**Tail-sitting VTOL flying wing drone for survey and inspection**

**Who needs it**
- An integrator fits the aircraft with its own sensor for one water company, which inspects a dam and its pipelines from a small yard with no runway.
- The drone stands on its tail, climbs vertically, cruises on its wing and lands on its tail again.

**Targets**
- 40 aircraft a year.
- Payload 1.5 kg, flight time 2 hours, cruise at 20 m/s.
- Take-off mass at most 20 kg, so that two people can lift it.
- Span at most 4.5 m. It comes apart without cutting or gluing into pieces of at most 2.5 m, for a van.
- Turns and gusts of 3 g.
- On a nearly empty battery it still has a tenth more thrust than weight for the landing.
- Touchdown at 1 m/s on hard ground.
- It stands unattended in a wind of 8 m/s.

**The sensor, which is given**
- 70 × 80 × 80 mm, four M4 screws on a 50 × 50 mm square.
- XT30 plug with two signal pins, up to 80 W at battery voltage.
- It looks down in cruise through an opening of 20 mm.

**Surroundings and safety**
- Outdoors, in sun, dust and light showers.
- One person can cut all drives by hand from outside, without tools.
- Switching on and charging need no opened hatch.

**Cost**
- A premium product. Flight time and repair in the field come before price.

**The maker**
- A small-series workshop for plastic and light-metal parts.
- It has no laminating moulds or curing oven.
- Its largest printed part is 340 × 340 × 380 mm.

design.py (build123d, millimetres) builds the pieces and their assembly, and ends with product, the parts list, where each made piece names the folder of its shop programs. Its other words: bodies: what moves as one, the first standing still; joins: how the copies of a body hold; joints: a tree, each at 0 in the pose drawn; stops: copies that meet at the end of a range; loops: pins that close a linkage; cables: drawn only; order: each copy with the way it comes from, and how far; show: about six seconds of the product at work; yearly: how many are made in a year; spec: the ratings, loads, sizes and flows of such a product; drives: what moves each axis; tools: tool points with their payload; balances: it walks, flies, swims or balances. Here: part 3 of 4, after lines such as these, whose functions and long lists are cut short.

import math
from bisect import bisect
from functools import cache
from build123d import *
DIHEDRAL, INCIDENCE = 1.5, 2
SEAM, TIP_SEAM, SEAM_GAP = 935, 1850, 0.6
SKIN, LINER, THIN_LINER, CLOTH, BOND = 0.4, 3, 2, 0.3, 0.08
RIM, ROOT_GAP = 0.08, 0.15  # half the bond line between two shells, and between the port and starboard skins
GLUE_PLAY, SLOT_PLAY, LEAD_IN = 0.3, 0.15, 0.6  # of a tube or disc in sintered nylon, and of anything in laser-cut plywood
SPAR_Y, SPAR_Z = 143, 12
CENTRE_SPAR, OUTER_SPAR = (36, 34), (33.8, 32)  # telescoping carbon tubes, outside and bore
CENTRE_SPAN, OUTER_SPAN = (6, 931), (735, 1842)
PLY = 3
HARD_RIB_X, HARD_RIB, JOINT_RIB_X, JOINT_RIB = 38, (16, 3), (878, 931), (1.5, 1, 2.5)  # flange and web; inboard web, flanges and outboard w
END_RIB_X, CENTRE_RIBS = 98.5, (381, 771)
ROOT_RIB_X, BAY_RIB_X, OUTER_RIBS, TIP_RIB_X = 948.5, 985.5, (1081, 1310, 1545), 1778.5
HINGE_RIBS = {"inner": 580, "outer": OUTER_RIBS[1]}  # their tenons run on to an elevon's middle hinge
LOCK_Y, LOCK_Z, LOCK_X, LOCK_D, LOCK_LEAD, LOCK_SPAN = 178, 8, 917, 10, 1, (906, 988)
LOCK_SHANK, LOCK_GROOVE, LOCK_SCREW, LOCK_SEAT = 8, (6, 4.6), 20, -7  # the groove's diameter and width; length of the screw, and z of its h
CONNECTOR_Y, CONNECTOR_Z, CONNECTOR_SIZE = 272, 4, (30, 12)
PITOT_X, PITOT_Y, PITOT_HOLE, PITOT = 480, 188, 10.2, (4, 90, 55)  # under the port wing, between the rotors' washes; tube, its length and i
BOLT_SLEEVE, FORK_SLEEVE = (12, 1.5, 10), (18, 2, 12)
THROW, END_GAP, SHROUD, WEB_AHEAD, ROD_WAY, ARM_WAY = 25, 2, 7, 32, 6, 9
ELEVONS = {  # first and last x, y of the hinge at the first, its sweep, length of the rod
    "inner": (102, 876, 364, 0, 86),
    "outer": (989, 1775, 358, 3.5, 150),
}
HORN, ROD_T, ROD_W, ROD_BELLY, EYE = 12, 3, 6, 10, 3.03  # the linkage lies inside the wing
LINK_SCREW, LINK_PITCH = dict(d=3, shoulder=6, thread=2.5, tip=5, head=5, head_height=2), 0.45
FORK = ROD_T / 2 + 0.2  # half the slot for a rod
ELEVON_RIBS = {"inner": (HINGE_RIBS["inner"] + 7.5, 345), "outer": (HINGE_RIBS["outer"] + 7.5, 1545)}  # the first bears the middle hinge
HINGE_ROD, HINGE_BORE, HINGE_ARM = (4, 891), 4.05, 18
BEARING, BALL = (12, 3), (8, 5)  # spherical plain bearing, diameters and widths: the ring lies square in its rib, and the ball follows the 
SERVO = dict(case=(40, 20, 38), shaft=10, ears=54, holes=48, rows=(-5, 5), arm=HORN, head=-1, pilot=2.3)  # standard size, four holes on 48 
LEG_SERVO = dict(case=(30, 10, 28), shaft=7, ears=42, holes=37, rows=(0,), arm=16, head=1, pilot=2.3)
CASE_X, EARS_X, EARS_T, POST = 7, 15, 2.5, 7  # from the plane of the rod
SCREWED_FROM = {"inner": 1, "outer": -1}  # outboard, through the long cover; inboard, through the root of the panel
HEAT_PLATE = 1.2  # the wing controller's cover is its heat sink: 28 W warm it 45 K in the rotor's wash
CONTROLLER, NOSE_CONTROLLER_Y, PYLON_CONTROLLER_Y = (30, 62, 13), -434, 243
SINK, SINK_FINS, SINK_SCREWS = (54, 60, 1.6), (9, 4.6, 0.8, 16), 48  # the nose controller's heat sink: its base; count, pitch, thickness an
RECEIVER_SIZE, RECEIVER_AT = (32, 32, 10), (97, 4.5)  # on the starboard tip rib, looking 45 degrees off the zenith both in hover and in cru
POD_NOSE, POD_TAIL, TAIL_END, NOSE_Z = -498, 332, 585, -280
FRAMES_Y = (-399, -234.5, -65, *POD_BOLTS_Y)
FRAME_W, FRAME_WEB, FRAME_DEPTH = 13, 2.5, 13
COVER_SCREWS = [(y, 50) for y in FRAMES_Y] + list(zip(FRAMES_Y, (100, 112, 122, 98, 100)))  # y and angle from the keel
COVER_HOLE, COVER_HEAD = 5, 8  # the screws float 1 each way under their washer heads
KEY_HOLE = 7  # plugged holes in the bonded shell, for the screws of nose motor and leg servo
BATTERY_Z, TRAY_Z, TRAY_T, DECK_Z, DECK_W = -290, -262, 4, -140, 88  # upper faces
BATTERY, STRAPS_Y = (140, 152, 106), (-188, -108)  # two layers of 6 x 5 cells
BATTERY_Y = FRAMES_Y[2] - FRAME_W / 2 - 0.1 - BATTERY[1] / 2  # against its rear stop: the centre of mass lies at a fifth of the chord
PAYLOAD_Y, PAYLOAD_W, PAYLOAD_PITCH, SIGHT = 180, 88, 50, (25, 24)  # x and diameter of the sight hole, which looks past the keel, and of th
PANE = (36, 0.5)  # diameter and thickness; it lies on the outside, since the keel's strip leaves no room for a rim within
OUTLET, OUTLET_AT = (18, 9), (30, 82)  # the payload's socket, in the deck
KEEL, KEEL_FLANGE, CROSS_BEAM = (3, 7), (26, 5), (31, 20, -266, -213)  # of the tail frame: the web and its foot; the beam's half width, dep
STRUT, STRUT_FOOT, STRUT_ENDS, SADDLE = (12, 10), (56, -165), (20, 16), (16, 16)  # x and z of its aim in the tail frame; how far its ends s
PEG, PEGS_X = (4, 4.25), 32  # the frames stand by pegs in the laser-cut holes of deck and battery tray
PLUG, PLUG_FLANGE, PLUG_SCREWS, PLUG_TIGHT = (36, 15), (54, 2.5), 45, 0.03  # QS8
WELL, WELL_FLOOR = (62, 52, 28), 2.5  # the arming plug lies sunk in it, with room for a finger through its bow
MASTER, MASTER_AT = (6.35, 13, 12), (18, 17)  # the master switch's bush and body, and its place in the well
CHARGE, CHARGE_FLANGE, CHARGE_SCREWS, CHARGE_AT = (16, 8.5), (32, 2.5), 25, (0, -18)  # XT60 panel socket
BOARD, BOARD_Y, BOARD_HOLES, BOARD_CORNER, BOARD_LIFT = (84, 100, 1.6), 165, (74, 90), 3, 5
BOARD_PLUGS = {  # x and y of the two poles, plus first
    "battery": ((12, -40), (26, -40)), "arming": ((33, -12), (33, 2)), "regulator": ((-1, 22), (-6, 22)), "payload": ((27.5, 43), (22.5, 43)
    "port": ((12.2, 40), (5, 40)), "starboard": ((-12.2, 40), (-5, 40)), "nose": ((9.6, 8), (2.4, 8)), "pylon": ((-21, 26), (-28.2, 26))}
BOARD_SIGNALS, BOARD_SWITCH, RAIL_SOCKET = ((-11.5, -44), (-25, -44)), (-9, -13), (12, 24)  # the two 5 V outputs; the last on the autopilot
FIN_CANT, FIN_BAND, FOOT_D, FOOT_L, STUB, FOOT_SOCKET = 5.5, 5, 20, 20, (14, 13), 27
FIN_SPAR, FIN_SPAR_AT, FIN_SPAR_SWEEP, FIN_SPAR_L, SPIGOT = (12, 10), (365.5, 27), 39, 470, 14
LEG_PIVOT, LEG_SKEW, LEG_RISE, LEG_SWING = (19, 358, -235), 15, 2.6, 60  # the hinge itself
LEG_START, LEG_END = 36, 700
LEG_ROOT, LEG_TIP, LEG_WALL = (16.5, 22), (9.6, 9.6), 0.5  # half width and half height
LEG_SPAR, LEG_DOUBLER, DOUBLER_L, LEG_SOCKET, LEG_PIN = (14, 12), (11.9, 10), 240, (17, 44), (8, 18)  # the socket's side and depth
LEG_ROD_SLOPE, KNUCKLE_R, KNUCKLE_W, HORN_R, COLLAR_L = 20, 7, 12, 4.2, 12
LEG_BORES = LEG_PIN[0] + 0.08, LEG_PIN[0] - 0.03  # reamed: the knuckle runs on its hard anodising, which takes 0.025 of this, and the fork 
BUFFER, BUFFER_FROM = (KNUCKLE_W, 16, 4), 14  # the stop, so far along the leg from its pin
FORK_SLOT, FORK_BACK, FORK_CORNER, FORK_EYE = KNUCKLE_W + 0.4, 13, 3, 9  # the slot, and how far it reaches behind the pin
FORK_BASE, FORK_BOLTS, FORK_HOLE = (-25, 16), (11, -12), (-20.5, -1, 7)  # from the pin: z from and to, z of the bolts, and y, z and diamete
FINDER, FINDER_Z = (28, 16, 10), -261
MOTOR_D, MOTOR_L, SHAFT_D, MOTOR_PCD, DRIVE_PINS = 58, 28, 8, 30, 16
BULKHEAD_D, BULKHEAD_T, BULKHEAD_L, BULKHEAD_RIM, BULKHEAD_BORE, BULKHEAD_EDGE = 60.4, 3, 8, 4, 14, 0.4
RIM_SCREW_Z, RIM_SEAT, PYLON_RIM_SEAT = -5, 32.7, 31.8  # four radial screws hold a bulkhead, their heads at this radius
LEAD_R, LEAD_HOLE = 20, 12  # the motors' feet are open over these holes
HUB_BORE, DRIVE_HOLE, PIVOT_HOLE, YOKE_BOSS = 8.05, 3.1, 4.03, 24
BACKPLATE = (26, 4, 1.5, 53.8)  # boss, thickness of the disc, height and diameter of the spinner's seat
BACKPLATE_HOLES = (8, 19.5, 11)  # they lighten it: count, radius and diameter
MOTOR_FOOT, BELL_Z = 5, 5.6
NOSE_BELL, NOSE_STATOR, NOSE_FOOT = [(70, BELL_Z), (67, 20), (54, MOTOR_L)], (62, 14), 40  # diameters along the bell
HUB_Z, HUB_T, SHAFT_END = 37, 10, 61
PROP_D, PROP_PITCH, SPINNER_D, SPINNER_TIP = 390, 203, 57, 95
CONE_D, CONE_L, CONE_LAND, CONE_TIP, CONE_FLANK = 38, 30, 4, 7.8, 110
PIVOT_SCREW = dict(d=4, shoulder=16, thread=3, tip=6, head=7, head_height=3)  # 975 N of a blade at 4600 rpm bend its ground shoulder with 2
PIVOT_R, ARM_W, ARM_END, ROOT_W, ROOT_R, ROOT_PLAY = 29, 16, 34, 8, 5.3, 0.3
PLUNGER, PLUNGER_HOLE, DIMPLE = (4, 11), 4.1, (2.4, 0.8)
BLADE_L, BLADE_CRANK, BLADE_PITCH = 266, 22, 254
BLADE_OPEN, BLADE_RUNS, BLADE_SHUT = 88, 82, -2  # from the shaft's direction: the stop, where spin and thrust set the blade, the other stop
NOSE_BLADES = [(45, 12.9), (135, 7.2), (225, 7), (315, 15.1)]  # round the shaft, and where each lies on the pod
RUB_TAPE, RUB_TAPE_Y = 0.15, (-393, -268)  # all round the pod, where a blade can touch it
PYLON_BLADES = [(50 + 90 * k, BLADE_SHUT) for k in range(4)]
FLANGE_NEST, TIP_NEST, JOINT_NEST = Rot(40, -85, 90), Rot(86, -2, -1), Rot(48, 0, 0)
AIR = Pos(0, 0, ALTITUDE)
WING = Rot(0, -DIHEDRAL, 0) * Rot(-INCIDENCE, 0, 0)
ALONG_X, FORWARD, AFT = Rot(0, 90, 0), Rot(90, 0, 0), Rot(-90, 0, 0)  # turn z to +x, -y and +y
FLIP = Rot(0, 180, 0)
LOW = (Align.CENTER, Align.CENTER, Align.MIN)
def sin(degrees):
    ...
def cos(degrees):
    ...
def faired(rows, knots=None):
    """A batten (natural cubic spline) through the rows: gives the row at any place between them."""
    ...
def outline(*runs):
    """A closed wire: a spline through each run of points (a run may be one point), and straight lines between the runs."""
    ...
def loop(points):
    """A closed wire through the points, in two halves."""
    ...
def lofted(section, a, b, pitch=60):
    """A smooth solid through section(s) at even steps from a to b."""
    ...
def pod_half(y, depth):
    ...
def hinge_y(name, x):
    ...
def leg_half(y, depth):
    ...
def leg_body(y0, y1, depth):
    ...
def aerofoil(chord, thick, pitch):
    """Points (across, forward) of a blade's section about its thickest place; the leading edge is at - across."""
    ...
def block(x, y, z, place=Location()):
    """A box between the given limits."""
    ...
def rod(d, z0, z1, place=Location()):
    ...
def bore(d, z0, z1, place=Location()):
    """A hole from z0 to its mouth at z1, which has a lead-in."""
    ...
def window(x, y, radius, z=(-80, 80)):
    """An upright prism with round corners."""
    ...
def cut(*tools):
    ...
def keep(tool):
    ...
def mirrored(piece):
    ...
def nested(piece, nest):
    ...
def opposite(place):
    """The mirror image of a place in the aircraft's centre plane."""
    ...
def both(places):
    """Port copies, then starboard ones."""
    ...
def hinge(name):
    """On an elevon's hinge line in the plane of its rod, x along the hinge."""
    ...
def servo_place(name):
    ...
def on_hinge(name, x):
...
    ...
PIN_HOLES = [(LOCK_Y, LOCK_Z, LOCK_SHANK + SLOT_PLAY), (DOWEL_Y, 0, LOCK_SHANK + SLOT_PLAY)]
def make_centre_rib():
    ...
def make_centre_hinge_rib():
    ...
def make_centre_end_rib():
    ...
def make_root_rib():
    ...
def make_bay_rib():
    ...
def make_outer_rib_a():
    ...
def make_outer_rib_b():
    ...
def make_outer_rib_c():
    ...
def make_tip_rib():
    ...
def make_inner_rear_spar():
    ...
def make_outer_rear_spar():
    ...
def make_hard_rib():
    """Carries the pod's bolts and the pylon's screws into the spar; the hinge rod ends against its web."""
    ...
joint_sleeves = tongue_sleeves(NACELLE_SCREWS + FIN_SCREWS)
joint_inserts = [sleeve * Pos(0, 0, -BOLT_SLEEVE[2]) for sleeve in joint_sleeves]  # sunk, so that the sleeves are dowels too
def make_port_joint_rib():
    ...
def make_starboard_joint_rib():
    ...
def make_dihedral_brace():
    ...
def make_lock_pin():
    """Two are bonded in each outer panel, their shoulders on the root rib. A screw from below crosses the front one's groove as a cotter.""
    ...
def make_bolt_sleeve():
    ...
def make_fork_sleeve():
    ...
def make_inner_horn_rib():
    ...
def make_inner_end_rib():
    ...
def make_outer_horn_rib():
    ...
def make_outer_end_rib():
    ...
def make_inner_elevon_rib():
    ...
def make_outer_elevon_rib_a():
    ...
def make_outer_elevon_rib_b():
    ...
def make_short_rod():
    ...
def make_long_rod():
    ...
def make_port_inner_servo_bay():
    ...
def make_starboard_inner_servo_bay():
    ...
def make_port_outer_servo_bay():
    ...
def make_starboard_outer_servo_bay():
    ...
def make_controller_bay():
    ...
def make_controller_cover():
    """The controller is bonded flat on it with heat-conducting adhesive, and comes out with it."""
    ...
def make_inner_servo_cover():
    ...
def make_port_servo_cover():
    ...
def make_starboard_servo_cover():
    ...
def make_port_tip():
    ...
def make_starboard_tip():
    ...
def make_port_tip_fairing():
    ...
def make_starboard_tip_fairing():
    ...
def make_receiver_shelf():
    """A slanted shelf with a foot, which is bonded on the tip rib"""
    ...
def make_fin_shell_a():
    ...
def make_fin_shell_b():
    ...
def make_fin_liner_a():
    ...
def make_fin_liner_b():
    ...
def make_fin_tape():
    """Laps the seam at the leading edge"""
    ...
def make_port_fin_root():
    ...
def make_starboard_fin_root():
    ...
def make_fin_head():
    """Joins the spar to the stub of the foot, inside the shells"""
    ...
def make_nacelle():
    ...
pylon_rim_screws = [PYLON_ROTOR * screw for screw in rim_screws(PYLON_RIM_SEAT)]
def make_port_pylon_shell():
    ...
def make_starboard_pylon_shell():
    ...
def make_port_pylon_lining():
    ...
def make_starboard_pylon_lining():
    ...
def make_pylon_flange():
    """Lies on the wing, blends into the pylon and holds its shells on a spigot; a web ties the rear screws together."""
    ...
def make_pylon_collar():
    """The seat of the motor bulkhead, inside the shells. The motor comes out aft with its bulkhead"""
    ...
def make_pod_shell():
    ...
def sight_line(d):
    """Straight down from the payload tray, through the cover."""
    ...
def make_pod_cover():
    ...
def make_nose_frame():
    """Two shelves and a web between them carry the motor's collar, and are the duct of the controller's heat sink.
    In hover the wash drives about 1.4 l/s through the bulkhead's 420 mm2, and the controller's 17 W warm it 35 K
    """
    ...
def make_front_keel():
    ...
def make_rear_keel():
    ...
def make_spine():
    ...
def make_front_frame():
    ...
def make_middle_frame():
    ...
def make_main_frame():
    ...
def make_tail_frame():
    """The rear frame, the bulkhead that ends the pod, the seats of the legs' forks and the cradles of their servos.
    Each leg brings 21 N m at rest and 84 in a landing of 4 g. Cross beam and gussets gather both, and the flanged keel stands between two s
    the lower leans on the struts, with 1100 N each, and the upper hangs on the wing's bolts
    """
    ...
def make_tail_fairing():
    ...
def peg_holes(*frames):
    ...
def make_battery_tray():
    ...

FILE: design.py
def make_payload_tray():
    y0, y1 = FRAMES_Y[3] - FRAME_W / 2, FRAMES_Y[4] - FRAME_WEB / 2 - 0.5
    w = PAYLOAD_W / 2
    with BuildPart() as tray:
        with BuildSketch():
            Polygon((-w, y0), (w, y0), (w, y1 - 45), (20, y1), (-20, y1), (-w, y1 - 45), align=None)
            with Locations((SIGHT[0], PAYLOAD_Y)):
                Circle(SIGHT[1] / 2, mode=Mode.SUBTRACT)
            with Locations((-4, PAYLOAD_Y)):
                SlotOverall(110, 18, rotation=90, mode=Mode.SUBTRACT)
            for y in (PAYLOAD_Y - PAYLOAD_PITCH / 2, PAYLOAD_Y + PAYLOAD_PITCH / 2):  # M4 screws of the payload: its starboard heads slide aft into keyholes
                with Locations((PAYLOAD_PITCH / 2, y)):
                    Circle(2.25, mode=Mode.SUBTRACT)
                SlotCenterPoint((-PAYLOAD_PITCH / 2, y - 5), (-PAYLOAD_PITCH / 2, y), 4.5, mode=Mode.SUBTRACT)
                with Locations((-PAYLOAD_PITCH / 2, y - 10)):
                    Circle(4.5, mode=Mode.SUBTRACT)
        extrude(amount=TRAY_T)
    return tray.part


board_screws = [Pos(x * BOARD_HOLES[0] / 2, BOARD_Y + y * BOARD_HOLES[1] / 2, DECK_Z) for x in (-1, 1) for y in (-1, 1)]


def make_avionics_deck():
    y0, y1 = FRAMES_Y[2] - FRAME_W / 2, FRAMES_Y[4] + FRAME_W / 2
    with BuildPart() as deck:
        with BuildSketch():
            with Locations((0, (y0 + y1) / 2)):
                RectangleRounded(DECK_W, y1 - y0, 6)
            with Locations((0, y1)):  # round the tail frame's keel
                Rectangle(KEEL_FLANGE[0] + 1, FRAME_W + FRAME_WEB + 1, mode=Mode.SUBTRACT)
            with Locations([(p.position.X, p.position.Y) for p in board_screws]):
                Circle(1.7, mode=Mode.SUBTRACT)
            with Locations(peg_holes(2, 3, 4)):
                Circle(PEG[1] / 2, mode=Mode.SUBTRACT)
            with Locations(OUTLET_AT):
                RectangleRounded(OUTLET[0] + SLOT_PLAY, OUTLET[1] + SLOT_PLAY, 2, mode=Mode.SUBTRACT)
            for spot, size in (((0, BOARD_Y), (56, 100)), ((-20, 42), (24, 56)), ((16, -36), (30, 36))):
                with Locations(spot):
                    RectangleRounded(*size, 8, mode=Mode.SUBTRACT)
        extrude(amount=PLY)
    return deck.part


def make_damping_pad():
    with BuildPart() as pad:
        with BuildSketch():
            RectangleRounded(44, 80, 4)
            RectangleRounded(24, 56, 4, mode=Mode.SUBTRACT)
        extrude(amount=4)
    return pad.part


def make_power_board():
    with BuildPart() as board:
        with BuildSketch():
            RectangleRounded(*BOARD[:2], BOARD_CORNER)
            with GridLocations(*BOARD_HOLES, 2, 2):
                Circle(1.6, mode=Mode.SUBTRACT)
            with Locations(*BOARD_PLUGS["battery"], *BOARD_PLUGS["arming"]):  # for the soldered leads
                Circle(2.2, mode=Mode.SUBTRACT)
        extrude(amount=BOARD[2])
    return board.part


# ================================================================ legs
def make_leg_shell():
    with BuildPart() as shell:
        add(lofted(lambda y: outline(leg_half(y, 0), leg_half(y, LEG_WALL)[::-1]), LEG_START, LEG_END))
    return shell.part


def make_leg_tape():
    """Lies inside a seam of the leg, and both shells lap on it"""
    def section(y):
        halves = [leg_half(y, LEG_WALL + BOND + depth) for depth in (0, CLOTH)]
        outside, inside = ([(half[6].X * sin(a), y, half[0].Z * cos(a)) for a in range(-30, 31, 10)] for half in halves)
        return outline(outside, inside[::-1])
    with BuildPart() as tape:
        add(lofted(section, LEG_START + COLLAR_L + ROOT_GAP, LEG_END - 14 - ROOT_GAP, 200))
    return tape.part


knuckle_horn = LEG.inverse() * LEG_ROD * LEG_CRANK * Pos(0, 0, LEG_SERVO["arm"])
fork_threads = [LEG_FORK.inverse() * seat for seat in fork_seats]
SOCKET_START, FORK_THREADS, TAP_RUN = LEG_START - 5, (12.5, 15), 1.3  # M5, and how far its drill goes on


def knuckle_side():
    """Hub, horn, neck and socket, seen along the pin."""
    spot, half = (knuckle_horn.position.Y, knuckle_horn.position.Z), LEG_SOCKET[0] / 2
    with BuildSketch() as side:
        with BuildLine():
            CenterArc((0, 0), KNUCKLE_R, 0, 360)
            CenterArc(spot, HORN_R, 0, 360)
        make_hull()
        with Locations((0, 0)):
            Rectangle(LEG_START, 2 * KNUCKLE_R, align=(Align.MIN, Align.CENTER))
        Polygon((SOCKET_START, -KNUCKLE_R), (LEG_START, -half), (LEG_START + LEG_SOCKET[1], -half), (LEG_START + LEG_SOCKET[1], half), (LEG_START, half), (SOCKET_START, KNUCKLE_R), align=None)
        fillet(min(side.vertices(), key=lambda v: math.dist((v.X, v.Y), (KNUCKLE_R, KNUCKLE_R))), 4.5)
    return side.sketch


def make_leg_knuckle():
    """Hub, horn and the socket of the spar; its underside lands on the fork's buffer.

    A landing of 4 g brings 84 N m: 215 MPa in the neck, 140 in the socket, and 420 in the doubled carbon spar, which is the spring
    """
    side, half = knuckle_side(), LEG_SOCKET[0] / 2
    with BuildPart() as knuckle:
        extrude(Plane.YZ * side, amount=half, both=True)
        cut(*[block(x, (-20, SOCKET_START), (-30, 30)) for x in ((-20, -KNUCKLE_W / 2), (KNUCKLE_W / 2, 20))], block((-FORK, FORK), (-20, 20), (KNUCKLE_R + 0.4, 30)))
        cut(bore(LEG_SPAR[0] + 0.1, LEG_START, LEG_START + LEG_SOCKET[1], AFT), *[bore(LEG_BORES[0], 0, way * KNUCKLE_W / 2, ALONG_X) for way in (1, -1)])
        cut(*link_holes(knuckle_horn * link_screw(1), KNUCKLE_W / 2))
    return knuckle.part


def in_fork(y, z):
    """A point of the hinge's frame as the fork is drawn, with y along the open leg."""
    return tuple((LEG_FORK.inverse() * LEG_HINGE * Pos(0, y, z)).position)[1:]

def fork_side():
    """Base, eye and the lip under the buffer, seen along the pin."""
    base, lip, floor = POD_TAIL - LEG_PIVOT[1], BUFFER_FROM + BUFFER[1], -KNUCKLE_R - BUFFER[2]
    with BuildSketch() as side:
        Polygon(in_fork(base, FORK_BASE[1]), in_fork(base, FORK_BASE[0]), (lip, floor - 4), (lip, floor + 2), (FORK_EYE / 2, FORK_EYE - 2), in_fork(-6, 6), in_fork(-FORK_BACK, FORK_BASE[1]), align=None)
        Circle(FORK_EYE)
        fillet(min(side.vertices(), key=lambda v: math.dist((v.X, v.Y), in_fork(-6, 6))), 4.5)
    return side.sketch


def make_leg_fork():
    """Carries a leg's pin and its stop, which are 3800 N apart in a landing of 4 g. It serves both sides"""
    side = fork_side()
    with BuildPart() as fork:
        extrude(Plane.YZ * side, amount=LEG_PIN[1] / 2, both=True)
        cut(window((-FORK_SLOT / 2, FORK_SLOT / 2), (-FORK_BACK, 60), FORK_CORNER, (-KNUCKLE_R - BUFFER[2], 40)))
        cut(*[bore(LEG_BORES[1], 0, way * LEG_PIN[1] / 2, ALONG_X) for way in (1, -1)], *[hole for place, depth in zip(fork_threads, FORK_THREADS) for hole in (rod(5, -depth, 1, place), rod(4.2, -depth - TAP_RUN, 1, place))])
        cut(*[bore(FORK_HOLE[2], 0, way * LEG_PIN[1] / 2, Pos(0, *in_fork(*FORK_HOLE[:2])) * ALONG_X) for way in (1, -1)])  # its chamfers spare the cord
    return fork.part


def make_leg_buffer():
    """Polyurethane of 95 Shore A"""
    with BuildPart() as pad:
        Box(BUFFER[0] - 1, *BUFFER[1:], align=LOW)
    return pad.part


def make_leg_root():
    """Carries the shells on the knuckle's socket, and closes them."""
    half, wall = (LEG_SOCKET[0] + GLUE_PLAY) / 2, 1.2
    square = lambda more: block((-half - more, half + more), (LEG_START - 3, LEG_START + COLLAR_L + 2), (-half - more, half + more))
    with BuildPart() as root:
        add([leg_body(LEG_START - 1.5, LEG_START - 0.15, 0), leg_body(LEG_START - 1, LEG_START + COLLAR_L, LEG_WALL + BOND)])
        cut(leg_body(LEG_START, LEG_START + COLLAR_L + 1, LEG_WALL + wall).cut(square(wall)), square(0))
    return root.part


def make_leg_collar():
    """Centres the shells on the spar at the foot"""
    with BuildPart() as collar:
        add(leg_body(LEG_END - 14, LEG_END, LEG_WALL + BOND))
        cut(bore(LEG_SPAR[0] + GLUE_PLAY, LEG_END + 1, LEG_END - 14, AFT))
    return nested(collar.part, Pos(0, -LEG_END, 0))


# ================================================================ rotors
def make_motor_bulkhead():
    with BuildPart() as disc:
        with Locations((0, 0, -BULKHEAD_L)):
            Cylinder(BULKHEAD_D / 2, BULKHEAD_L, align=LOW)
        chamfer(disc.edges().filter_by(GeomType.CIRCLE), BULKHEAD_EDGE)
        cut(rod(BULKHEAD_D - 2 * BULKHEAD_RIM, -BULKHEAD_L, -BULKHEAD_T), rod(BULKHEAD_BORE, -BULKHEAD_L, 0))
        with PolarLocations(MOTOR_PCD / 2, 4):
            Hole(2.25)
        with PolarLocations(LEAD_R, 4, 45):  # for the leads and the cooling air
            Hole(LEAD_HOLE / 2)
        cut(*[rod(3, -BULKHEAD_RIM - 0.5, 1, screw) for screw in rim_screws(BULKHEAD_D / 2)])  # M3
    return disc.part


def drive_holes(z0, z1):
    return [rod(DRIVE_HOLE, z0, z1, Pos(0, way * DRIVE_PINS / 2, 0)) for way in (1, -1)]


def make_spinner_backplate():
    with BuildPart() as plate:
        with BuildSketch(Plane.XZ):
            boss, disc, step, seat = BACKPLATE
            corners = [(HUB_BORE, MOTOR_L), (boss, MOTOR_L), (boss, HUB_Z - disc), (SPINNER_D, HUB_Z - disc), (SPINNER_D, HUB_Z - step), (seat, HUB_Z - step), (seat, HUB_Z), (HUB_BORE, HUB_Z)]
            Polygon([(d / 2, z) for d, z in corners], align=None)
        revolve(axis=Axis.Z)
        cut(*drive_holes(0, 50))
        with PolarLocations(BACKPLATE_HOLES[1], BACKPLATE_HOLES[0]):
            Hole(BACKPLATE_HOLES[2] / 2)
    return plate.part


def make_spinner():
    r, z0 = SPINNER_D / 2, HUB_Z - 1.4
    flank = [(r, z0), (r - 1.6, z0 + 14), (r - 8, z0 + 31), (r - 16, z0 + 46), (3.9, SPINNER_TIP)]
    inside = [(r - 1.4, z0), (r - 2.9, z0 + 13.6), (r - 9.2, z0 + 30.4), (r - 17.2, z0 + 45.2)]
    with BuildPart() as cone:
        with BuildSketch(Plane.XZ):
            with BuildLine():
                Spline(flank)
                Polyline(flank[-1], (3, SPINNER_TIP), (3, SHAFT_END + 5), (1.7, SHAFT_END + 5), (1.7, SHAFT_END), (5, SHAFT_END), (5, inside[-1][1]), inside[-1])
                Spline(inside[::-1])
                Line(inside[0], flank[0])
            make_face()
        revolve(axis=Axis.Z)
        cut(ALONG_X * window((-HUB_Z - HUB_T - 3.5, 0), (-14, 12), 4, (0, 40)), ALONG_X * window((-HUB_Z - HUB_T - 3.5, 0), (-12, 14), 4, (-40, 0)))
    return cone.part


def make_nose_cone():
    """A cap over the shaft's lock nut, held by one screw like the spinners."""
    base, seat = HUB_Z + HUB_T + 0.2, SHAFT_END + 5
    flank = [(CONE_D / 2, base + CONE_LAND), (CONE_TIP / 2, base + CONE_L)]
    with BuildPart() as cone:
        with BuildSketch(Plane.XZ):
            with BuildLine():
                RadiusArc(*flank, -CONE_FLANK)
                Polyline(flank[1], (3, base + CONE_L), (3, seat), (1.7, seat), (1.7, SHAFT_END), (11, SHAFT_END), (CONE_D / 2 - 2, base + 2), (CONE_D / 2 - 2, base), (CONE_D / 2, base), flank[0])
            make_face()
        revolve(axis=Axis.Z)
    return cone.part


SLOT_W, SLOT_FLOOR, RELIEF = ROOT_W + ROOT_PLAY, PIVOT_R - ROOT_R - 0.05, 3.2
plunger_holes = [Rot(0, 0, 90 * k) * Pos(SLOT_FLOOR, 0, HUB_Z + HUB_T / 2) * ALONG_X for k in range(4)]


def yoke_cross():
    with BuildSketch() as cross:
        for turn in (0, 90):
            Rectangle(2 * ARM_END, ARM_W, rotation=turn)
        corners = cross.vertices()
        fillet([v for v in corners if abs(v.X) < ARM_W and abs(v.Y) < ARM_W], 9)
    return cross.sketch


def make_yoke():
    cross = yoke_cross()
    with BuildPart() as yoke:
        with BuildSketch(Plane.XY.offset(HUB_Z)):
            add(cross)
            with PolarLocations(0, 4):
                with Locations((SLOT_FLOOR, 0)):
                    Rectangle(20, SLOT_W, align=(Align.MIN, Align.CENTER), mode=Mode.SUBTRACT)
                    with GridLocations(0, SLOT_W - RELIEF, 1, 2):
                        Circle(RELIEF / 2, mode=Mode.SUBTRACT)
        extrude(amount=HUB_T)
        add(rod(YOKE_BOSS, MOTOR_L, HUB_Z))
        cut(rod(HUB_BORE, 0, 60), *drive_holes(0, 60), *[rod(PLUNGER_HOLE, -PLUNGER[1], 1, place) for place in plunger_holes])
        cut(*[rod(PIVOT_HOLE, -12, 12, Rot(0, 0, 90 * k) * Pos(PIVOT_R, 0, HUB_Z + HUB_T / 2) * FORWARD) for k in range(4)])
    return yoke.part


# ================================================================ bought parts
def motor_stator(foot, pack):
    """pack: diameter and height of the wound iron."""
    with BuildPart() as stator:
        Cylinder(foot / 2, MOTOR_FOOT, align=LOW)
        with PolarLocations(LEAD_R, 4, 45):
            Hole(LEAD_HOLE / 2 + 0.5)
        add([rod(20, 0, MOTOR_L - 4), rod(pack[0], 7, 7 + pack[1])])
        cut(rod(SHAFT_D + 0.05, 0, MOTOR_L), *[rod(4, 0, 7, place) for place in motor_screws])
    return stator.part


def make_motor_stator():
    return motor_stator(MOTOR_D - 2, (MOTOR_D - 7, 16))


def make_nose_motor_stator():
    return motor_stator(NOSE_FOOT, NOSE_STATOR)


def motor_rotor(outside, room):
    """outside: diameters along the bell; room: diameter and top of its hollow."""
    with BuildPart() as bell:
        with BuildSketch(Plane.XZ):
            Polygon((0, BELL_Z), *[(d / 2, z) for d, z in outside], (0, MOTOR_L), align=None)
        revolve(axis=Axis.Z)
        cut(rod(room[0], 0, room[1]), rod(21, 0, MOTOR_L - 3.9), *[rod(9, 20, MOTOR_L, Rot(0, 0, 60 * k) * Pos(20, 0, 0)) for k in range(6)])
        add([rod(SHAFT_D, 0.5, SHAFT_END), *[rod(3, MOTOR_L - 1, HUB_Z + 5, Pos(0, way * DRIVE_PINS / 2, 0)) for way in (1, -1)]])
        cut(rod(3, SHAFT_END - 10, SHAFT_END))
    return bell.part


def make_motor_rotor():
    return motor_rotor([(MOTOR_D, BELL_Z), (MOTOR_D, MOTOR_L - 2), (MOTOR_D - 4, MOTOR_L)], (MOTOR_D - 6, MOTOR_L - 3.9))


def make_nose_motor_rotor():
    with BuildPart() as bell:
        add(motor_rotor(NOSE_BELL, (NOSE_STATOR[0] + 1, NOSE_STATOR[1] + 7.6)))
        cut(*[rod(3, NOSE_STATOR[0] / 2, NOSE_BELL[0][0], Rot(0, 0, 20 * k) * Pos(0, 0, BELL_Z + 3) * ALONG_X) for k in range(18)])  # vents round the rim
    return bell.part


def make_heat_sink():
    count, pitch, thickness, tall = SINK_FINS
    with BuildPart() as sink:
        Box(*SINK, align=LOW)
        with GridLocations(SINK_SCREWS, 0, 2, 1):
            Hole(1.6)
        with GridLocations(pitch, 0, count, 1):
            Box(thickness, SINK[1], tall, align=(Align.CENTER, Align.CENTER, Align.MAX))
    return sink.part


def make_rub_tape():
    """Clear film on the pod, where the folded nose blades lie and slide"""
    with BuildPart() as film:
        add(lofted(lambda y: outline(pod_half(y, -RUB_TAPE), pod_half(y, 0)[::-1]), *RUB_TAPE_Y, 16))
    return film.part


def make_window_pane():
    """Follows the pod's curve round the window in the cover"""
    with BuildPart() as pane:
        add(lofted(lambda y: outline(pod_half(y, -PANE[1]), pod_half(y, 0)[::-1]), PAYLOAD_Y - 32, PAYLOAD_Y + 32, 16))
        keep(sight_line(PANE[0]))
    return pane.part


def twist(radius, pitch):
    return math.degrees(math.atan(pitch / (2 * math.pi * radius)))


def make_propeller():
    row = faired([(8, 16, 8.5, 0), (28, 19, 7.5, 20), (55, 28, 5.5, 30), (90, 32, 4.2, twist(90, PROP_PITCH)), (130, 28, 3, twist(130, PROP_PITCH)),
                  (170, 19, 2, twist(170, PROP_PITCH)), (PROP_D / 2, 7, 1.1, twist(PROP_D / 2, PROP_PITCH))])

    def section(s):
        r, *shape = row(s)
        return loop([(r, u, HUB_Z + HUB_T / 2 + v) for u, v in aerofoil(*shape)])
    blade = lofted(section, 0, 6, 0.5)
    with BuildPart() as propeller:
        add([rod(26, HUB_Z, HUB_Z + HUB_T), blade, Rot(0, 0, 180) * blade])
        cut(rod(SHAFT_D + 0.05, 0, 60), *drive_holes(0, HUB_Z + 6))
    return propeller.part


def make_folding_blade():
    pitch = lambda y: twist(PIVOT_R + y, BLADE_PITCH)
    row = faired([(11, 17, 6.4, 5, 0), (22, BLADE_CRANK, 17, 7.5, 12), (45, BLADE_CRANK, 35, 5.5, 25), (85, BLADE_CRANK, 45, 4.5, pitch(85)),
                  (140, BLADE_CRANK, 42, 3.5, pitch(140)), (195, BLADE_CRANK, 32, 2.6, pitch(195)), (240, BLADE_CRANK, 20, 1.8, pitch(240)),
                  (BLADE_L, BLADE_CRANK, 5, 1.1, pitch(BLADE_L))])

    def section(s):
        y, z, *shape = row(s)
        return loop([(u, y, z + v) for u, v in aerofoil(*shape)])
    heel = lambda angle, way: [(-ROOT_R * sin(angle) - way * t * cos(angle), -ROOT_R * cos(angle) + way * t * sin(angle)) for t in (0, 4)]
    opened, shut = heel(BLADE_OPEN, 1), heel(BLADE_SHUT, -1)  # the flats that stop on the yoke
    with BuildPart() as blade:
        with BuildSketch(Plane.YZ):
            with BuildLine():
                RadiusArc(opened[0], shut[0], -ROOT_R)
                Polyline(*shut, (13, 10), (21, BLADE_CRANK - 2), (17, BLADE_CRANK + 2.4), (9, BLADE_CRANK - 1), *opened[::-1])
            make_face()
            Circle(PIVOT_SCREW["d"] / 2 + 0.025, mode=Mode.SUBTRACT)
        extrude(amount=ROOT_W / 2, both=True)
        add(lofted(section, 0, 7, 0.5))
        # Two dimples for the plunger, spotted in a jig: 105 N mm against 31 of the blade's weight. 12 m/s of air folds it, 250 rpm opens it
        cut(*[rod(DIMPLE[0], -ROOT_R - 2, DIMPLE[1] - ROOT_R, Rot(-angle, 0, 0)) for angle in (BLADE_RUNS, BLADE_SHUT)])
    return blade.part


def make_bearing_ring():
    with BuildPart() as ring:
        Cylinder(BEARING[0] / 2, BEARING[1])
        Sphere(BALL[0] / 2 + 0.02, mode=Mode.SUBTRACT)
    return ring.part


def make_bearing_ball():
    with BuildPart() as ball:
        Sphere(BALL[0] / 2)
        Cylinder(BALL[0], BALL[1], mode=Mode.INTERSECT)
        Hole(HINGE_BORE / 2)
    return ball.part


def make_spring_plunger():
    with BuildPart() as plunger:
        Cylinder(PLUNGER[0] / 2, PLUNGER[1], align=LOW)
        chamfer(plunger.edges().sort_by(Axis.Z)[0], 0.4)
    return plunger.part


def servo_case(servo):
    length, width, depth = servo["case"]
    middle = length / 2 - servo["shaft"]
    with BuildPart() as case:
        add(block((CASE_X, CASE_X + depth), (middle - length / 2, middle + length / 2), (-width / 2, width / 2)))
        fillet(case.edges().filter_by(Axis.X), 1.5)
        add(block((EARS_X, EARS_X + EARS_T), (middle - servo["ears"] / 2, middle + servo["ears"] / 2), (1 - width / 2, width / 2 - 1)))
        cut(rod(6.05, 0, CASE_X + 8, ALONG_X), *[rod(3.2, -5, 1, screw) for screw in ear_screws(servo)])
    return case.part


def arm_screw(servo):
    return Pos(0, 0, servo["arm"]) * link_screw(servo["head"])


def servo_output(servo):
    """The splined shaft with its forked arm."""
    with BuildPart() as arm:
        with BuildSketch(Plane.YZ):
            Circle(4.5)
            SlotCenterPoint((0, servo["arm"] / 2), (0, servo["arm"]), 6.4)
        extrude(amount=4, both=True)
        add(rod(6, 0, CASE_X + 7.9, ALONG_X))
        cut(block((-FORK, FORK), (-9, 9), (4.6, 30)), *link_holes(arm_screw(servo), 5))
    return arm.part


def unit(size, sockets=(), radius=2):
    """A cased unit standing on z = 0, with the sockets (x, y, width, length) on top of it."""
    with BuildPart() as case:
        Box(*size, align=LOW)
        fillet(case.edges().filter_by(Axis.Z), radius)
        for x, y, w, l in sockets:
            add(block((x - w / 2, x + w / 2), (y - l / 2, y + l / 2), (size[2] - 1, size[2] + 3)))
    return case.part


def make_autopilot():
    with BuildPart() as pilot:
        add([unit((44, 84, 14), [(0, 34, 36, 6), (0, -34, 36, 6), (*RAIL_SOCKET, 10, 5)]), block((-19, 19), (-19, 19), (13, 34))])
    return pilot.part


def make_strap():
    x, z = BATTERY[0] / 2, (BATTERY[2] + TRAY_T) / 2
    with BuildPart() as strap:
        with BuildSketch(Plane.XZ):
            RectangleRounded(2 * x + 3, 2 * z + 3, 1.5)
            Rectangle(2 * x, 2 * z, mode=Mode.SUBTRACT)
        extrude(amount=10, both=True)
    return strap.part


def plug_half(size, z, mouth=None):
    with BuildPart() as half:
        add(window((-size[0] / 2, size[0] / 2), (-size[1] / 2, size[1] / 2), 2, z))
        if mouth:
            cut(window((1.5 - size[0] / 2, size[0] / 2 - 1.5), (1.5 - size[1] / 2, size[1] / 2 - 1.5), 1, mouth))
    return half.part


def plug_nose(size, z, nose, tight=0.0):
    x, y = ((side + tight) / 2 - 1.5 for side in size)
    with BuildPart() as half:
        add([plug_half(size, z), window((-x, x), (-y, y), 1, nose)])
    return half.part


def flanged(half, kind=QS8):
    size, (length, thickness), _ = kind
    with BuildPart() as socket:
        add([half, window((-length / 2, length / 2), (-size[1] / 2, size[1] / 2), 2, (0, thickness))])
        cut(*[rod(3.2, -3, 1, screw) for screw in flange_screws(kind)])
    return socket.part


def make_master_switch():
    bush, length, width = MASTER
    with BuildPart() as switch:
        add([block((-length / 2, length / 2), (-width / 2, width / 2), (-WELL_FLOOR - 11, -WELL_FLOOR)), rod(bush, -WELL_FLOOR, 6), rod(3, 0, 11, Pos(0, 0, 5) * Rot(0, -8, 0))])
    return switch.part


def make_payload_socket():
    """It looks down into the payload bay, and its flange lies on the deck."""
    with BuildPart() as socket:
        add([plug_half(OUTLET, (-9, 6), (-9, -2)), window((-OUTLET[0] / 2 - 2, OUTLET[0] / 2 + 2), (-OUTLET[1] / 2 - 2, OUTLET[1] / 2 + 2), 2, (0, 1.5))])
    return socket.part


def make_arming_plug():
    with BuildPart() as plug:
        add([plug_half(PLUG, (3.2, 13), (3.2, 10.2)), FORWARD * window((-16, 16), (10.5, WELL[2] - 0.5), 4, (-3, 3))])
        cut(FORWARD * window((-13, 13), (13, WELL[2] - 3), 3, (-4, 4)))  # the bow
    return plug.part


def make_panel_socket():
    with BuildPart() as socket:
        add(plug_half(CONNECTOR_SIZE, (-10, 10), (3, 10)))
        chamfer(socket.faces().sort_by(Axis.Z)[-1].inner_wires()[0].edges(), 0.9)
    return socket.part


def make_pitot_probe():
    d, length, mast = PITOT
    along = Pos(0, 0, mast) * AFT
    with BuildPart() as probe:
        add([rod(PITOT_HOLE - 0.2, -12, 0.2), rod(22, 0.1, 1.3), window((-1.6, 1.6), (-5, 5), 1.5, (1, mast)), rod(d, -7, length, along)])
        cut(rod(1.5, length - 8, length, along), rod(0.8, -d, d, along * Pos(0, 0, length - 30) * ALONG_X))  # total and static pressure
    return probe.part


def make_blanking_plug():
    with BuildPart() as plug:
        add([rod(KEY_HOLE + 0.06, -2, 0.1), rod(KEY_HOLE + 2, 0.05, 0.7)])
    return plug.part


def make_foot():
    with BuildPart() as foot:
        Cylinder(FOOT_D / 2, FOOT_L, align=LOW)
        fillet(foot.edges().sort_by(Axis.Z)[-1], 5)
        cut(rod(STUB[0] + 0.06, 0, STUB[1]))
    return foot.part


def tube(sizes, length):
    with BuildPart() as stock:
        Cylinder(sizes[0] / 2, length, align=LOW)
        Hole(sizes[1] / 2)
    return stock.part


def spar_tube(sizes, length):
    with BuildPart() as stock:
        add(tube(sizes, length))
        chamfer([edge for edge in stock.edges().filter_by(GeomType.CIRCLE) if edge.radius > sum(sizes) / 4], 0.5)
    return stock.part


def dowel(d, length):
    with BuildPart() as pin:
        Cylinder(d / 2, length, align=LOW)
        chamfer(pin.edges().filter_by(GeomType.CIRCLE), d / 10)
    return pin.part


def screw(d, length, head, head_height, kind="cap"):
    """kind: cap, button (also pan) or sunk; a sunk screw's origin is the top of its head."""
    r, top = head / 2, 0 if kind == "sunk" else head_height
    crown = {"cap": [(r, 0), (r, top - d / 10), (r - d / 10, top)], "button": [(r, 0), (r, 0.3), (0.85 * r, 0.55 * top), (0.5 * r, top)], "sunk": [(r, 0)]}[kind]
    neck = (d / 2, (d - head) / 2 if kind == "sunk" else 0)
    with BuildPart() as bolt:
        with BuildSketch(Plane.XZ):
            Polygon((0, -length), (0.38 * d, -length), (d / 2, 0.12 * d - length), neck, *crown, (0, top), align=None)
        revolve(axis=Axis.Z)
        with BuildSketch(Plane.XY.offset(top)):
            RegularPolygon(0.36 * d, 6)
        extrude(amount=-0.4 * d, mode=Mode.SUBTRACT)
    return bolt.part


def shoulder_screw(d, shoulder, thread, tip, head, head_height):
    with BuildPart() as bolt:
        add([screw(thread, shoulder + tip, head, head_height), rod(d, -shoulder, 0)])
    return bolt.part


def lock_nut(d, flats, body, total):
    with BuildPart() as nut:
        with BuildSketch():
            RegularPolygon(flats / 2, 6, major_radius=False)
        extrude(amount=body)
        Cylinder(0.46 * flats, total, align=LOW)
        Hole(d / 2)
    return nut.part


def insert(d, length):
    with BuildPart() as bush:
        add(rod(d + 1, -length, 0))
        Hole(d / 2)
    return bush.part


motor_screws = [Rot(0, 0, 90 * k) * Pos(MOTOR_PCD / 2, 0, 0) for k in range(4)]


# ================================================================ where the copies stand, in the aircraft frame
def on_wings(*places):
    return both([WING * place for place in places])


def handed(place, turn):
    """A piece that serves both sides if it is turned round for starboard."""
    return [place, opposite(place) * turn]


def on_spar(x):
    return Pos(x, SPAR_Y, SPAR_Z) * ALONG_X


def stations(*xs):
    return on_wings(*[Pos(x, 0, 0) for x in xs])


def copies(piece, places):
    return [AIR * place * piece for place in places]


HALF_TURN = Rot(0, 0, 180)
WINGS = stations(0)
connector = Location(Plane((JOINT_RIB_X[1] - 1, CONNECTOR_Y, CONNECTOR_Z), x_dir=(0, 1, 0), z_dir=(1, 0, 0)))
elevon_servos = [p for name in ELEVONS for p in handed(WING * servo_place(name), FLIP)]
elevon_arms = [p for name in ELEVONS for p in handed(WING * servo_place(name), HALF_TURN)]
leg_horn = LEG * knuckle_horn * LEG_CRANK.inverse()
horns = [p for name in ELEVONS for p in on_wings(hinge(name) * Pos(0, 0, HORN))] + both([leg_horn])
cranks = [p for name in ELEVONS for p in on_wings(servo_place(name) * Pos(0, 0, HORN))] + both([leg_crank_pin])
link_screws = [p for name in ELEVONS for at in (hinge(name), servo_place(name)) for p in on_wings(at * arm_screw(SERVO))]
link_screws += [p * link_screw(1) for p in horns[4:]] + both([leg_crank_pin * link_screw(1)])


def bearings(name):
    """Stations on an elevon's hinge: in the wing at its root, far end and middle, and in the elevon beside the middle."""
    first, last = ELEVONS[name][:2]
    return first - END_GAP - PLY / 2, last + END_GAP + PLY / 2, HINGE_RIBS[name], ELEVON_RIBS[name][0]


bearing_rings = [p for name in ELEVONS for p in on_wings(*[Pos(x, hinge_y(name, x), 0) * ALONG_X for x in bearings(name)])]
bearing_balls = [p for name in ELEVONS for p in on_wings(*[on_hinge(name, x) for x in bearings(name)])]
servo_screws = [p for name in ELEVONS for p in on_wings(*[servo_place(name) * s for s in ear_screws(SERVO, SCREWED_FROM[name])])]
servo_screws += both([LEG_DRIVE * s for s in ear_screws(LEG_SERVO)])
socket_screws = [socket * screw for socket, kind in ((BATTERY_SOCKET, QS8), (ARMING, QS8), (CHARGE_SOCKET, XT60)) for screw in flange_screws(kind)]
tapping_screws = servo_screws + on_wings(*fairing_screws) + on_wings(*bay_screws("controller")) + socket_screws + [NOSE_SINK * screw for screw in sink_screws]
cover_screws = [p * Pos(0, 0, -0.15) for name in ELEVONS for p in on_wings(*bay_screws(name))]
heat_plates = on_wings(flat_cover() * Rot(180, 0, 0))
bolt_sleeves = on_wings(*joint_sleeves) + on_wings(*pod_sleeves) + both([fork_sleeves[1][0]])
joint_screws, pod_bolts = ([p * Pos(0, 0, BOLT_SLEEVE[1]) for p in places] for places in (bolt_sleeves[:10], bolt_sleeves[10:14]))
fork_bolts = both([place * Pos(0, 0, sizes[1]) for place, sizes in fork_sleeves])
lock_pins = on_wings(*[Pos(LOCK_SPAN[0], y, z) * ALONG_X for y, z, _ in PIN_HOLES])
pod_screws = [on_pod(*spot) for spot in COVER_SCREWS]
rotors = [*both([WING_ROTOR]), NOSE_ROTOR, PYLON_ROTOR]
bells = [*rotors[:2], NOSE_ROTOR * Rot(0, 0, -NOSE_BLADES[0][0]), PYLON_ROTOR * Rot(0, 0, PYLON_BLADES[0][0])]
motor_bolts = [rotor * p * Pos(0, 0, -BULKHEAD_T) * FLIP for rotor in rotors for p in motor_screws]
rim_bolts = [rotor * p for rotor in rotors[:3] for p in rim_screws(RIM_SEAT)] + pylon_rim_screws
blades = [blade_place(NOSE_ROTOR, *b) for b in NOSE_BLADES] + [blade_place(PYLON_ROTOR, *b) for b in PYLON_BLADES]
slots = [blade_place(NOSE_ROTOR, around) for around, _ in NOSE_BLADES] + [blade_place(PYLON_ROTOR, around) for around, _ in PYLON_BLADES]
controllers = [plate * Pos(0, 0, HEAT_PLATE) for plate in heat_plates]
controllers += [NOSE_SINK * Pos(0, 0, SINK[2]), Pos(0, PYLON_CONTROLLER_Y, DECK_Z) * Rot(0, 0, 90)]
RADIO, REGULATOR, PILOT, AIR_DATA = (Pos(x, y, DECK_Z) for x, y in ((-24, -36), (28, 46), (-20, 42), (32, -4)))
COMPASS = Pos(TIP_RIB_X + PLY / 2, 195, 7) * ALONG_X  # 0.7 m from the nearest servo, 0.8 from the nearest motor; reached with the port tip off
feet = on_wings(FIN * FIN_FOOT) + both([LEG * Pos(0, LEG_END, 0) * AFT])

if __name__ == "__main__":
    inner_a, inner_b, outer_a, outer_b = make_inner_elevon_skin_a(), make_inner_elevon_skin_b(), make_outer_elevon_skin_a(), make_outer_elevon_skin_b()
    port_tip, stator, bell, rub_tape = make_port_tip(), make_motor_stator(), make_motor_rotor(), make_rub_tape()
    port, starboard = AIR * WINGS[0], AIR * WINGS[1]
    assembly = Compound(children=[
        AIR * Pos(0, (WING * Pos(0, SPAR_Y, SPAR_Z)).position.Y, (Rot(-INCIDENCE, 0, 0) * Pos(0, SPAR_Y, SPAR_Z)).position.Z / cos(DIHEDRAL)) * make_dihedral_brace(),  # Dihedral brace-1
        *copies(spar_tube(CENTRE_SPAR, CENTRE_SPAN[1] - CENTRE_SPAN[0]), on_wings(on_spar(CENTRE_SPAN[0]))),  # Centre spar
        *copies(make_hard_rib(), stations(HARD_RIB_X)),  # Hard rib
        *copies(make_centre_end_rib(), stations(END_RIB_X)),  # Centre end rib
        *copies(make_centre_rib(), stations(*CENTRE_RIBS)),  # Centre rib
        *copies(make_centre_hinge_rib(), stations(HINGE_RIBS["inner"])),  # Centre hinge rib
        *copies(make_inner_rear_spar(), handed(WING * hinge("inner") * Pos(0, -WEB_AHEAD, 0), HALF_TURN)),  # Inner rear spar
        port * JOINT_NEST.inverse() * make_port_joint_rib(),  # Port joint rib-1
        AIR * opposite(WING * JOINT_NEST.inverse()) * make_starboard_joint_rib(),  # Starboard joint rib-1
        *copies(insert(5, 8), on_wings(*joint_inserts)),  # Joint insert
        *copies(insert(4, 8), on_wings(lock_screw)),  # Lock insert
        *copies(make_panel_socket(), on_wings(connector)),  # Panel socket
        port * make_port_inner_wing_lower_skin(),  # Port inner wing lower skin-1
        port * make_port_inner_wing_upper_skin(),  # Port inner wing upper skin-1
        starboard * make_starboard_inner_wing_lower_skin(),  # Starboard inner wing lower skin-1
        starboard * make_starboard_inner_wing_upper_skin(),  # Starboard inner wing upper skin-1
        *copies(make_inner_upper_liner(), stations(LINER_MIDDLE)),  # Inner upper liner
        *copies(make_inner_nose_tape(), stations(LINER_MIDDLE)),  # Inner nose tape
        port * make_port_inner_lower_liner(),  # Port inner lower liner-1
        starboard * make_starboard_inner_lower_liner(),  # Starboard inner lower liner-1
        port * pitot_place * make_pitot_probe(),  # Pitot probe-1
        port * make_port_inner_servo_bay(),  # Port inner servo bay-1
        starboard * make_starboard_inner_servo_bay(),  # Starboard inner servo bay-1
        *copies(make_controller_bay(), stations(bay_middle("controller"))),  # Controller bay
        *copies(make_inner_servo_cover(), stations(bay_middle("inner"))),  # Inner servo cover
        *copies(make_controller_cover(), heat_plates),  # Controller cover
        *copies(spar_tube(OUTER_SPAR, OUTER_SPAN[1] - OUTER_SPAN[0]), on_wings(on_spar(OUTER_SPAN[0]))),  # Outer spar
        *copies(make_root_rib(), stations(ROOT_RIB_X)),  # Root rib
        *copies(make_bay_rib(), stations(BAY_RIB_X)),  # Bay rib
        *copies(make_outer_rib_a(), stations(OUTER_RIBS[0])),  # Outer rib A
        *copies(make_outer_rib_b(), stations(OUTER_RIBS[1])),  # Outer rib B
        *copies(make_outer_rib_c(), stations(OUTER_RIBS[2])),  # Outer rib C
        *copies(make_tip_rib(), stations(TIP_RIB_X)),  # Tip rib
        *copies(make_outer_rear_spar(), handed(WING * hinge("outer") * Pos(0, -WEB_AHEAD, 0), HALF_TURN)),  # Outer rear spar

        *copies(make_lock_pin(), lock_pins),  # Lock pin
        *copies(plug_nose(CONNECTOR_SIZE, (10, 28), (3.2, 11), -0.2), on_wings(connector)),  # Panel plug
        port * COMPASS * unit((20, 20, 6)),  # Compass-1
        AIR * opposite(WING * RECEIVER) * make_receiver_shelf(),  # Receiver shelf-1
        AIR * opposite(WING * RECEIVER) * unit(RECEIVER_SIZE, radius=5),  # Satellite receiver-1
        port * make_port_outer_wing_lower_skin(),  # Port outer wing lower skin-1
        port * make_port_outer_wing_upper_skin(),  # Port outer wing upper skin-1
        starboard * make_starboard_outer_wing_lower_skin(),  # Starboard outer wing lower skin-1
        starboard * make_starboard_outer_wing_upper_skin(),  # Starboard outer wing upper skin-1
        port * make_port_outer_lower_liner(),  # Port outer lower liner-1
        port * make_port_outer_upper_liner(),  # Port outer upper liner-1
        starboard * make_starboard_outer_lower_liner(),  # Starboard outer lower liner-1
        starboard * make_starboard_outer_upper_liner(),  # Starboard outer upper liner-1
        port * make_port_outer_nose_tape(),  # Port outer nose tape-1
        starboard * make_starboard_outer_nose_tape(),  # Starboard outer nose tape-1
        port * make_port_outer_servo_bay(),  # Port outer servo bay-1
        starboard * make_starboard_outer_servo_bay(),  # Starboard outer servo bay-1
        port * make_port_servo_cover(),  # Port servo cover-1
        starboard * make_starboard_servo_cover(),  # Starboard servo cover-1
        *copies(screw(3, 10, 6, 0, "sunk"), cover_screws),  # Cover screw
        *copies(screw(4, LOCK_SCREW, 7, 4), on_wings(lock_screw)),  # Lock screw with nylon patch
        *copies(inner_a, [WINGS[0], WINGS[1] * FLIP]),  # Inner elevon skin A
        *copies(inner_b, [WINGS[0] * FLIP, WINGS[1]]),  # Inner elevon skin B
        *copies(outer_a, [WINGS[0], WINGS[1] * FLIP]),  # Outer elevon skin A
        *copies(outer_b, [WINGS[0] * FLIP, WINGS[1]]),  # Outer elevon skin B
        *copies(make_inner_elevon_liner(), [p * turn for p in stations(ELEVON_MIDDLE) for turn in (Location(), FLIP)]),  # Inner elevon liner
        *copies(make_outer_elevon_liner_a(), [WINGS[0], WINGS[1] * FLIP]),  # Outer elevon liner A
        *copies(make_outer_elevon_liner_b(), [WINGS[0] * FLIP, WINGS[1]]),  # Outer elevon liner B
        *copies(make_inner_elevon_tape(), handed(WING, FLIP)),  # Inner elevon tape
        *copies(make_outer_elevon_tape(), handed(WING, FLIP)),  # Outer elevon tape
        *copies(make_inner_horn_rib(), handed(WING, FLIP)),  # Inner horn rib
        *copies(make_inner_end_rib(), handed(WING, FLIP)),  # Inner end rib
        *copies(make_outer_horn_rib(), handed(WING, FLIP)),  # Outer horn rib
        *copies(make_outer_end_rib(), handed(WING, FLIP)),  # Outer end rib
        *copies(make_inner_elevon_rib(), stations(*ELEVON_RIBS["inner"])),  # Inner elevon rib
        *copies(make_outer_elevon_rib_a(), stations(ELEVON_RIBS["outer"][0])),  # Outer elevon rib A
        *copies(make_outer_elevon_rib_b(), stations(ELEVON_RIBS["outer"][1])),  # Outer elevon rib B
        *copies(make_bearing_ring(), bearing_rings),  # Hinge bearing
        *copies(make_bearing_ball(), bearing_balls),  # Hinge ball
        *copies(dowel(*HINGE_ROD), [p for name in ELEVONS for p in on_wings(hinge_rods[name])]),  # Hinge rod
        *copies(servo_case(SERVO), elevon_servos),  # Elevon servo
        *copies(servo_output(SERVO), elevon_arms),  # Elevon servo arm
        *copies(make_short_rod(), horns[:2] + horns[4:]),  # Short rod
        *copies(make_long_rod(), horns[2:4]),  # Long rod
        *copies(shoulder_screw(**LINK_SCREW), link_screws),  # Link screw with nylon patch
        *copies(screw(2.9, 9.5, 5.5, 2.4, "button"), tapping_screws),  # Tapping screw
        port * TIP_NEST.inverse() * port_tip,  # Port tip-1
        AIR * opposite(WING * TIP_NEST.inverse()) * make_starboard_tip(),  # Starboard tip-1
        port * make_port_tip_fairing(),  # Port tip fairing-1
        starboard * make_starboard_tip_fairing(),  # Starboard tip fairing-1
        *copies(unit((28, 16, 9)), on_wings(antenna_place)),  # Antenna
        *copies(insert(3, 4), [p * Pos(0, 0, -1.3) for p in on_wings(*tip_screws) + pod_screws]),  # M3 insert
        *copies(screw(3, 6, 5.7, 1.65, "button"), on_wings(*tip_screws)),  # Skin screw with nylon patch
        *copies(screw(3, 6, COVER_HEAD, 1.8, "button"), pod_screws),  # Hatch screw with nylon patch
        AIR * stations(SEAM)[0] * make_port_fin_root(),  # Port fin root-1
        AIR * stations(SEAM)[1] * make_starboard_fin_root(),  # Starboard fin root-1
        *copies(spar_tube(FIN_SPAR, FIN_SPAR_L), on_wings(FIN * FIN_SPAR_FOOT)),  # Fin spar
        *copies(make_fin_liner_a(), on_wings(FIN)),  # Fin liner A
        *copies(make_fin_liner_b(), on_wings(FIN)),  # Fin liner B
        *copies(make_fin_tape(), on_wings(FIN)),  # Fin tape
        *copies(make_fin_head(), on_wings(FIN)),  # Fin head
        *copies(make_fin_shell_a(), on_wings(FIN)),  # Fin shell A
        *copies(make_fin_shell_b(), on_wings(FIN)),  # Fin shell B
        *copies(spar_tube(LEG_SPAR, FOOT_SOCKET + STUB[1]), [p * Pos(0, 0, -FOOT_SOCKET) for p in feet[:2]]),  # Foot stub
        *copies(make_foot(), feet),  # Foot
        *copies(make_nacelle(), stations(SEAM)),  # Nacelle
        *copies(make_bolt_sleeve(), bolt_sleeves),  # Bolt sleeve
        *copies(screw(5, 20, 8.5, 5), joint_screws),  # Joint screw with thread lock
        AIR * FLANGE_NEST.inverse() * make_pylon_flange(),  # Pylon flange-1
        AIR * make_port_pylon_shell(),  # Port pylon shell-1
        AIR * make_starboard_pylon_shell(),  # Starboard pylon shell-1
        AIR * make_port_pylon_lining(),  # Port pylon lining-1
        AIR * make_starboard_pylon_lining(),  # Starboard pylon lining-1
        AIR * make_pylon_collar(),  # Pylon collar-1
        *copies(insert(4, 6), [p * Pos(0, 0, PYLON_SEAT) for p in on_wings(*pylon_screws)]),  # M4 insert
        *copies(screw(4, 10, 8.96, 0, "sunk"), on_wings(*pylon_screws)),  # Pylon screw with nylon patch
        AIR * make_pod_shell(),  # Pod shell-1
        AIR * make_pod_cover(),  # Pod cover-1
        AIR * rub_tape,  # Cover rub tape-1
        AIR * mirrored(rub_tape),  # Shell rub tape-1
        AIR * make_window_pane(),  # Window pane-1
        *copies(make_blanking_plug(), [opposite(p) for p in key_holes]),  # Blanking plug
        AIR * make_nose_frame(),  # Nose frame-1
        AIR * make_front_frame(),  # Front frame-1
        AIR * make_middle_frame(),  # Middle frame-1
        AIR * make_main_frame(),  # Main frame-1
        AIR * make_tail_frame(),  # Tail frame-1
        AIR * make_front_keel(),  # Front keel-1
        AIR * make_rear_keel(),  # Rear keel-1
        AIR * make_spine(),  # Spine-1
        AIR * make_tail_fairing(),  # Tail fairing-1
        *copies(insert(5, 8), on_wings(*pod_pads)),  # M5 insert
        *copies(screw(5, 20, 8.5, 5), pod_bolts),  # Pod bolt with nylon patch
        *copies(tube(STRUT, STRUT_L), both([strut_place])),  # Pod strut
        AIR * Pos(0, 0, BATTERY_Z - TRAY_T) * make_battery_tray(),  # Battery tray-1
        AIR * Pos(0, 0, TRAY_Z - TRAY_T) * make_payload_tray(),  # Payload tray-1
        AIR * Pos(0, 0, DECK_Z - PLY) * make_avionics_deck(),  # Avionics deck-1
        AIR * Pos(0, BATTERY_Y, BATTERY_Z) * unit(BATTERY, radius=5),  # Battery-1
        *copies(make_strap(), [Pos(0, y, BATTERY_Z + (BATTERY[2] - TRAY_T) / 2) for y in STRAPS_Y]),  # Battery strap
        AIR * BATTERY_SOCKET * flanged(plug_half(PLUG, (-14, 11), (3, 11))),  # Battery socket-1
        AIR * BATTERY_SOCKET * plug_nose(PLUG, (11, 29), (3.2, 12), PLUG_TIGHT),  # Battery plug-1
        AIR * ARMING * flanged(plug_nose(PLUG, (-14, 3), (2, 10), PLUG_TIGHT)),  # Arming socket-1
        AIR * ARMING * make_arming_plug(),  # Arming plug-1
        AIR * CHARGE_SOCKET * flanged(plug_nose(CHARGE, (-12, 3), (2, 9.5)), XT60),  # Charge socket-1
        AIR * MASTER_SWITCH * make_master_switch(),  # Master switch-1
        AIR * MASTER_SWITCH * lock_nut(MASTER[0], 8, 1.6, 1.6),  # Switch nut-1
        AIR * Pos(*OUTLET_AT, DECK_Z) * make_payload_socket(),  # Payload socket-1
        AIR * Pos(0, BOARD_Y, DECK_Z + BOARD_LIFT) * make_power_board(),  # Power board-1
        *copies(tube((6, 3.2), BOARD_LIFT), board_screws),  # Board spacer
        *copies(screw(3, 16, 5.5, 3), [p * Pos(0, 0, BOARD_LIFT + BOARD[2]) for p in board_screws]),  # Board screw
        AIR * PILOT * make_damping_pad(),  # Damping pad-1
        AIR * PILOT * Pos(0, 0, 4) * make_autopilot(),  # Autopilot-1
        AIR * RADIO * unit((36, 50, 14), [(0, 19, 20, 6), (0, -19, 20, 6)]),  # Data radio-1
        AIR * REGULATOR * unit((28, 46, 13), [(0, 17, 20, 6)]),  # Servo regulator-1
        AIR * AIR_DATA * unit((20, 22, 8), [(0, 0, 10, 10)]),  # Air data sensor-1
        AIR * Pos(0, POD_TAIL + FINDER[1] / 2, FINDER_Z - FINDER[2] / 2) * unit(FINDER, radius=1),  # Range finder-1
        *copies(unit(CONTROLLER, [(0, 20, 22, 18)]), controllers),  # Motor controller
        AIR * NOSE_SINK * make_heat_sink(),  # Heat sink-1
        *copies(make_leg_fork(), both([LEG_FORK])),  # Leg fork
        *copies(make_leg_buffer(), both([LEG_FORK * Pos(0, BUFFER_FROM + BUFFER[1] / 2, -KNUCKLE_R - BUFFER[2])])),  # Leg buffer
        *copies(make_fork_sleeve(), both([fork_sleeves[0][0]])),  # Fork sleeve
        *copies(screw(5, 25, 8.5, 5), fork_bolts),  # Fork bolt with thread lock
        *copies(make_leg_knuckle(), both([LEG])),  # Leg knuckle
        *copies(make_leg_root(), both([LEG])),  # Leg root
        *copies(tube(LEG_DOUBLER, DOUBLER_L), both([LEG * Pos(0, LEG_START, 0) * AFT])),  # Leg doubler
        *copies(spar_tube(LEG_SPAR, LEG_END + STUB[1] - LEG_START), both([LEG * Pos(0, LEG_START, 0) * AFT])),  # Leg spar
        *copies(make_leg_collar(), both([LEG * Pos(0, LEG_END, 0)])),  # Leg collar
        *copies(make_leg_shell(), both([LEG, LEG * FLIP])),  # Leg shell
        *copies(make_leg_tape(), both([LEG, LEG * FLIP])),  # Leg tape
        *copies(dowel(*LEG_PIN), both([LEG * ALONG_X * Pos(0, 0, -LEG_PIN[1] / 2)])),  # Leg pin
        *copies(servo_case(LEG_SERVO), handed(LEG_DRIVE, FLIP)),  # Leg servo
        *copies(servo_output(LEG_SERVO), handed(LEG_DRIVE * LEG_CRANK, HALF_TURN)),  # Leg servo arm
        *copies(make_motor_bulkhead(), rotors),  # Motor bulkhead
        *copies(stator, rotors[:2]),  # Wing motor stator
        *copies(bell, bells[:2]),  # Wing motor rotor
        AIR * rotors[2] * make_nose_motor_stator(),  # Nose motor stator-1
        AIR * bells[2] * make_nose_motor_rotor(),  # Nose motor rotor-1
        AIR * rotors[3] * stator,  # Lift motor stator-1
        AIR * bells[3] * bell,  # Lift motor rotor-1
        *copies(screw(4, 8, 7, 4), motor_bolts),  # Motor screw with thread lock
        *copies(screw(3, 6, 5.7, 1.65, "button"), rim_bolts),  # Rim screw with nylon patch
        *copies(make_spinner_backplate(), bells[:2]),  # Spinner backplate
        *copies(make_propeller(), bells[:2]),  # Wing propeller
        *copies(make_spinner(), bells[:2]),  # Spinner
        *copies(screw(3, 12, 5.5, 3), [p * Pos(0, 0, SHAFT_END + 5) for p in bells[:3]]),  # Spinner screw with thread lock
        *copies(tube((16, 8.4), 1.6), [p * Pos(0, 0, HUB_Z + HUB_T) for p in bells]),  # Shaft washer
        *copies(lock_nut(8, 13, 6.8, 9.2), [p * Pos(0, 0, HUB_Z + HUB_T + 1.6) for p in bells]),  # Shaft nut
        *copies(make_yoke(), bells[2:]),  # Yoke
        AIR * bells[2] * make_nose_cone(),  # Nose cone-1
        *copies(make_folding_blade(), blades),  # Folding propeller blade
        *copies(make_spring_plunger(), [p * Pos(0, 0, SLOT_FLOOR - PIVOT_R - PLUNGER[1]) for p in slots]),  # Spring plunger
        *copies(shoulder_screw(**PIVOT_SCREW), [p * Pos(-ARM_W / 2, 0, 0) * ALONG_X * FLIP for p in blades]),  # Pivot screw
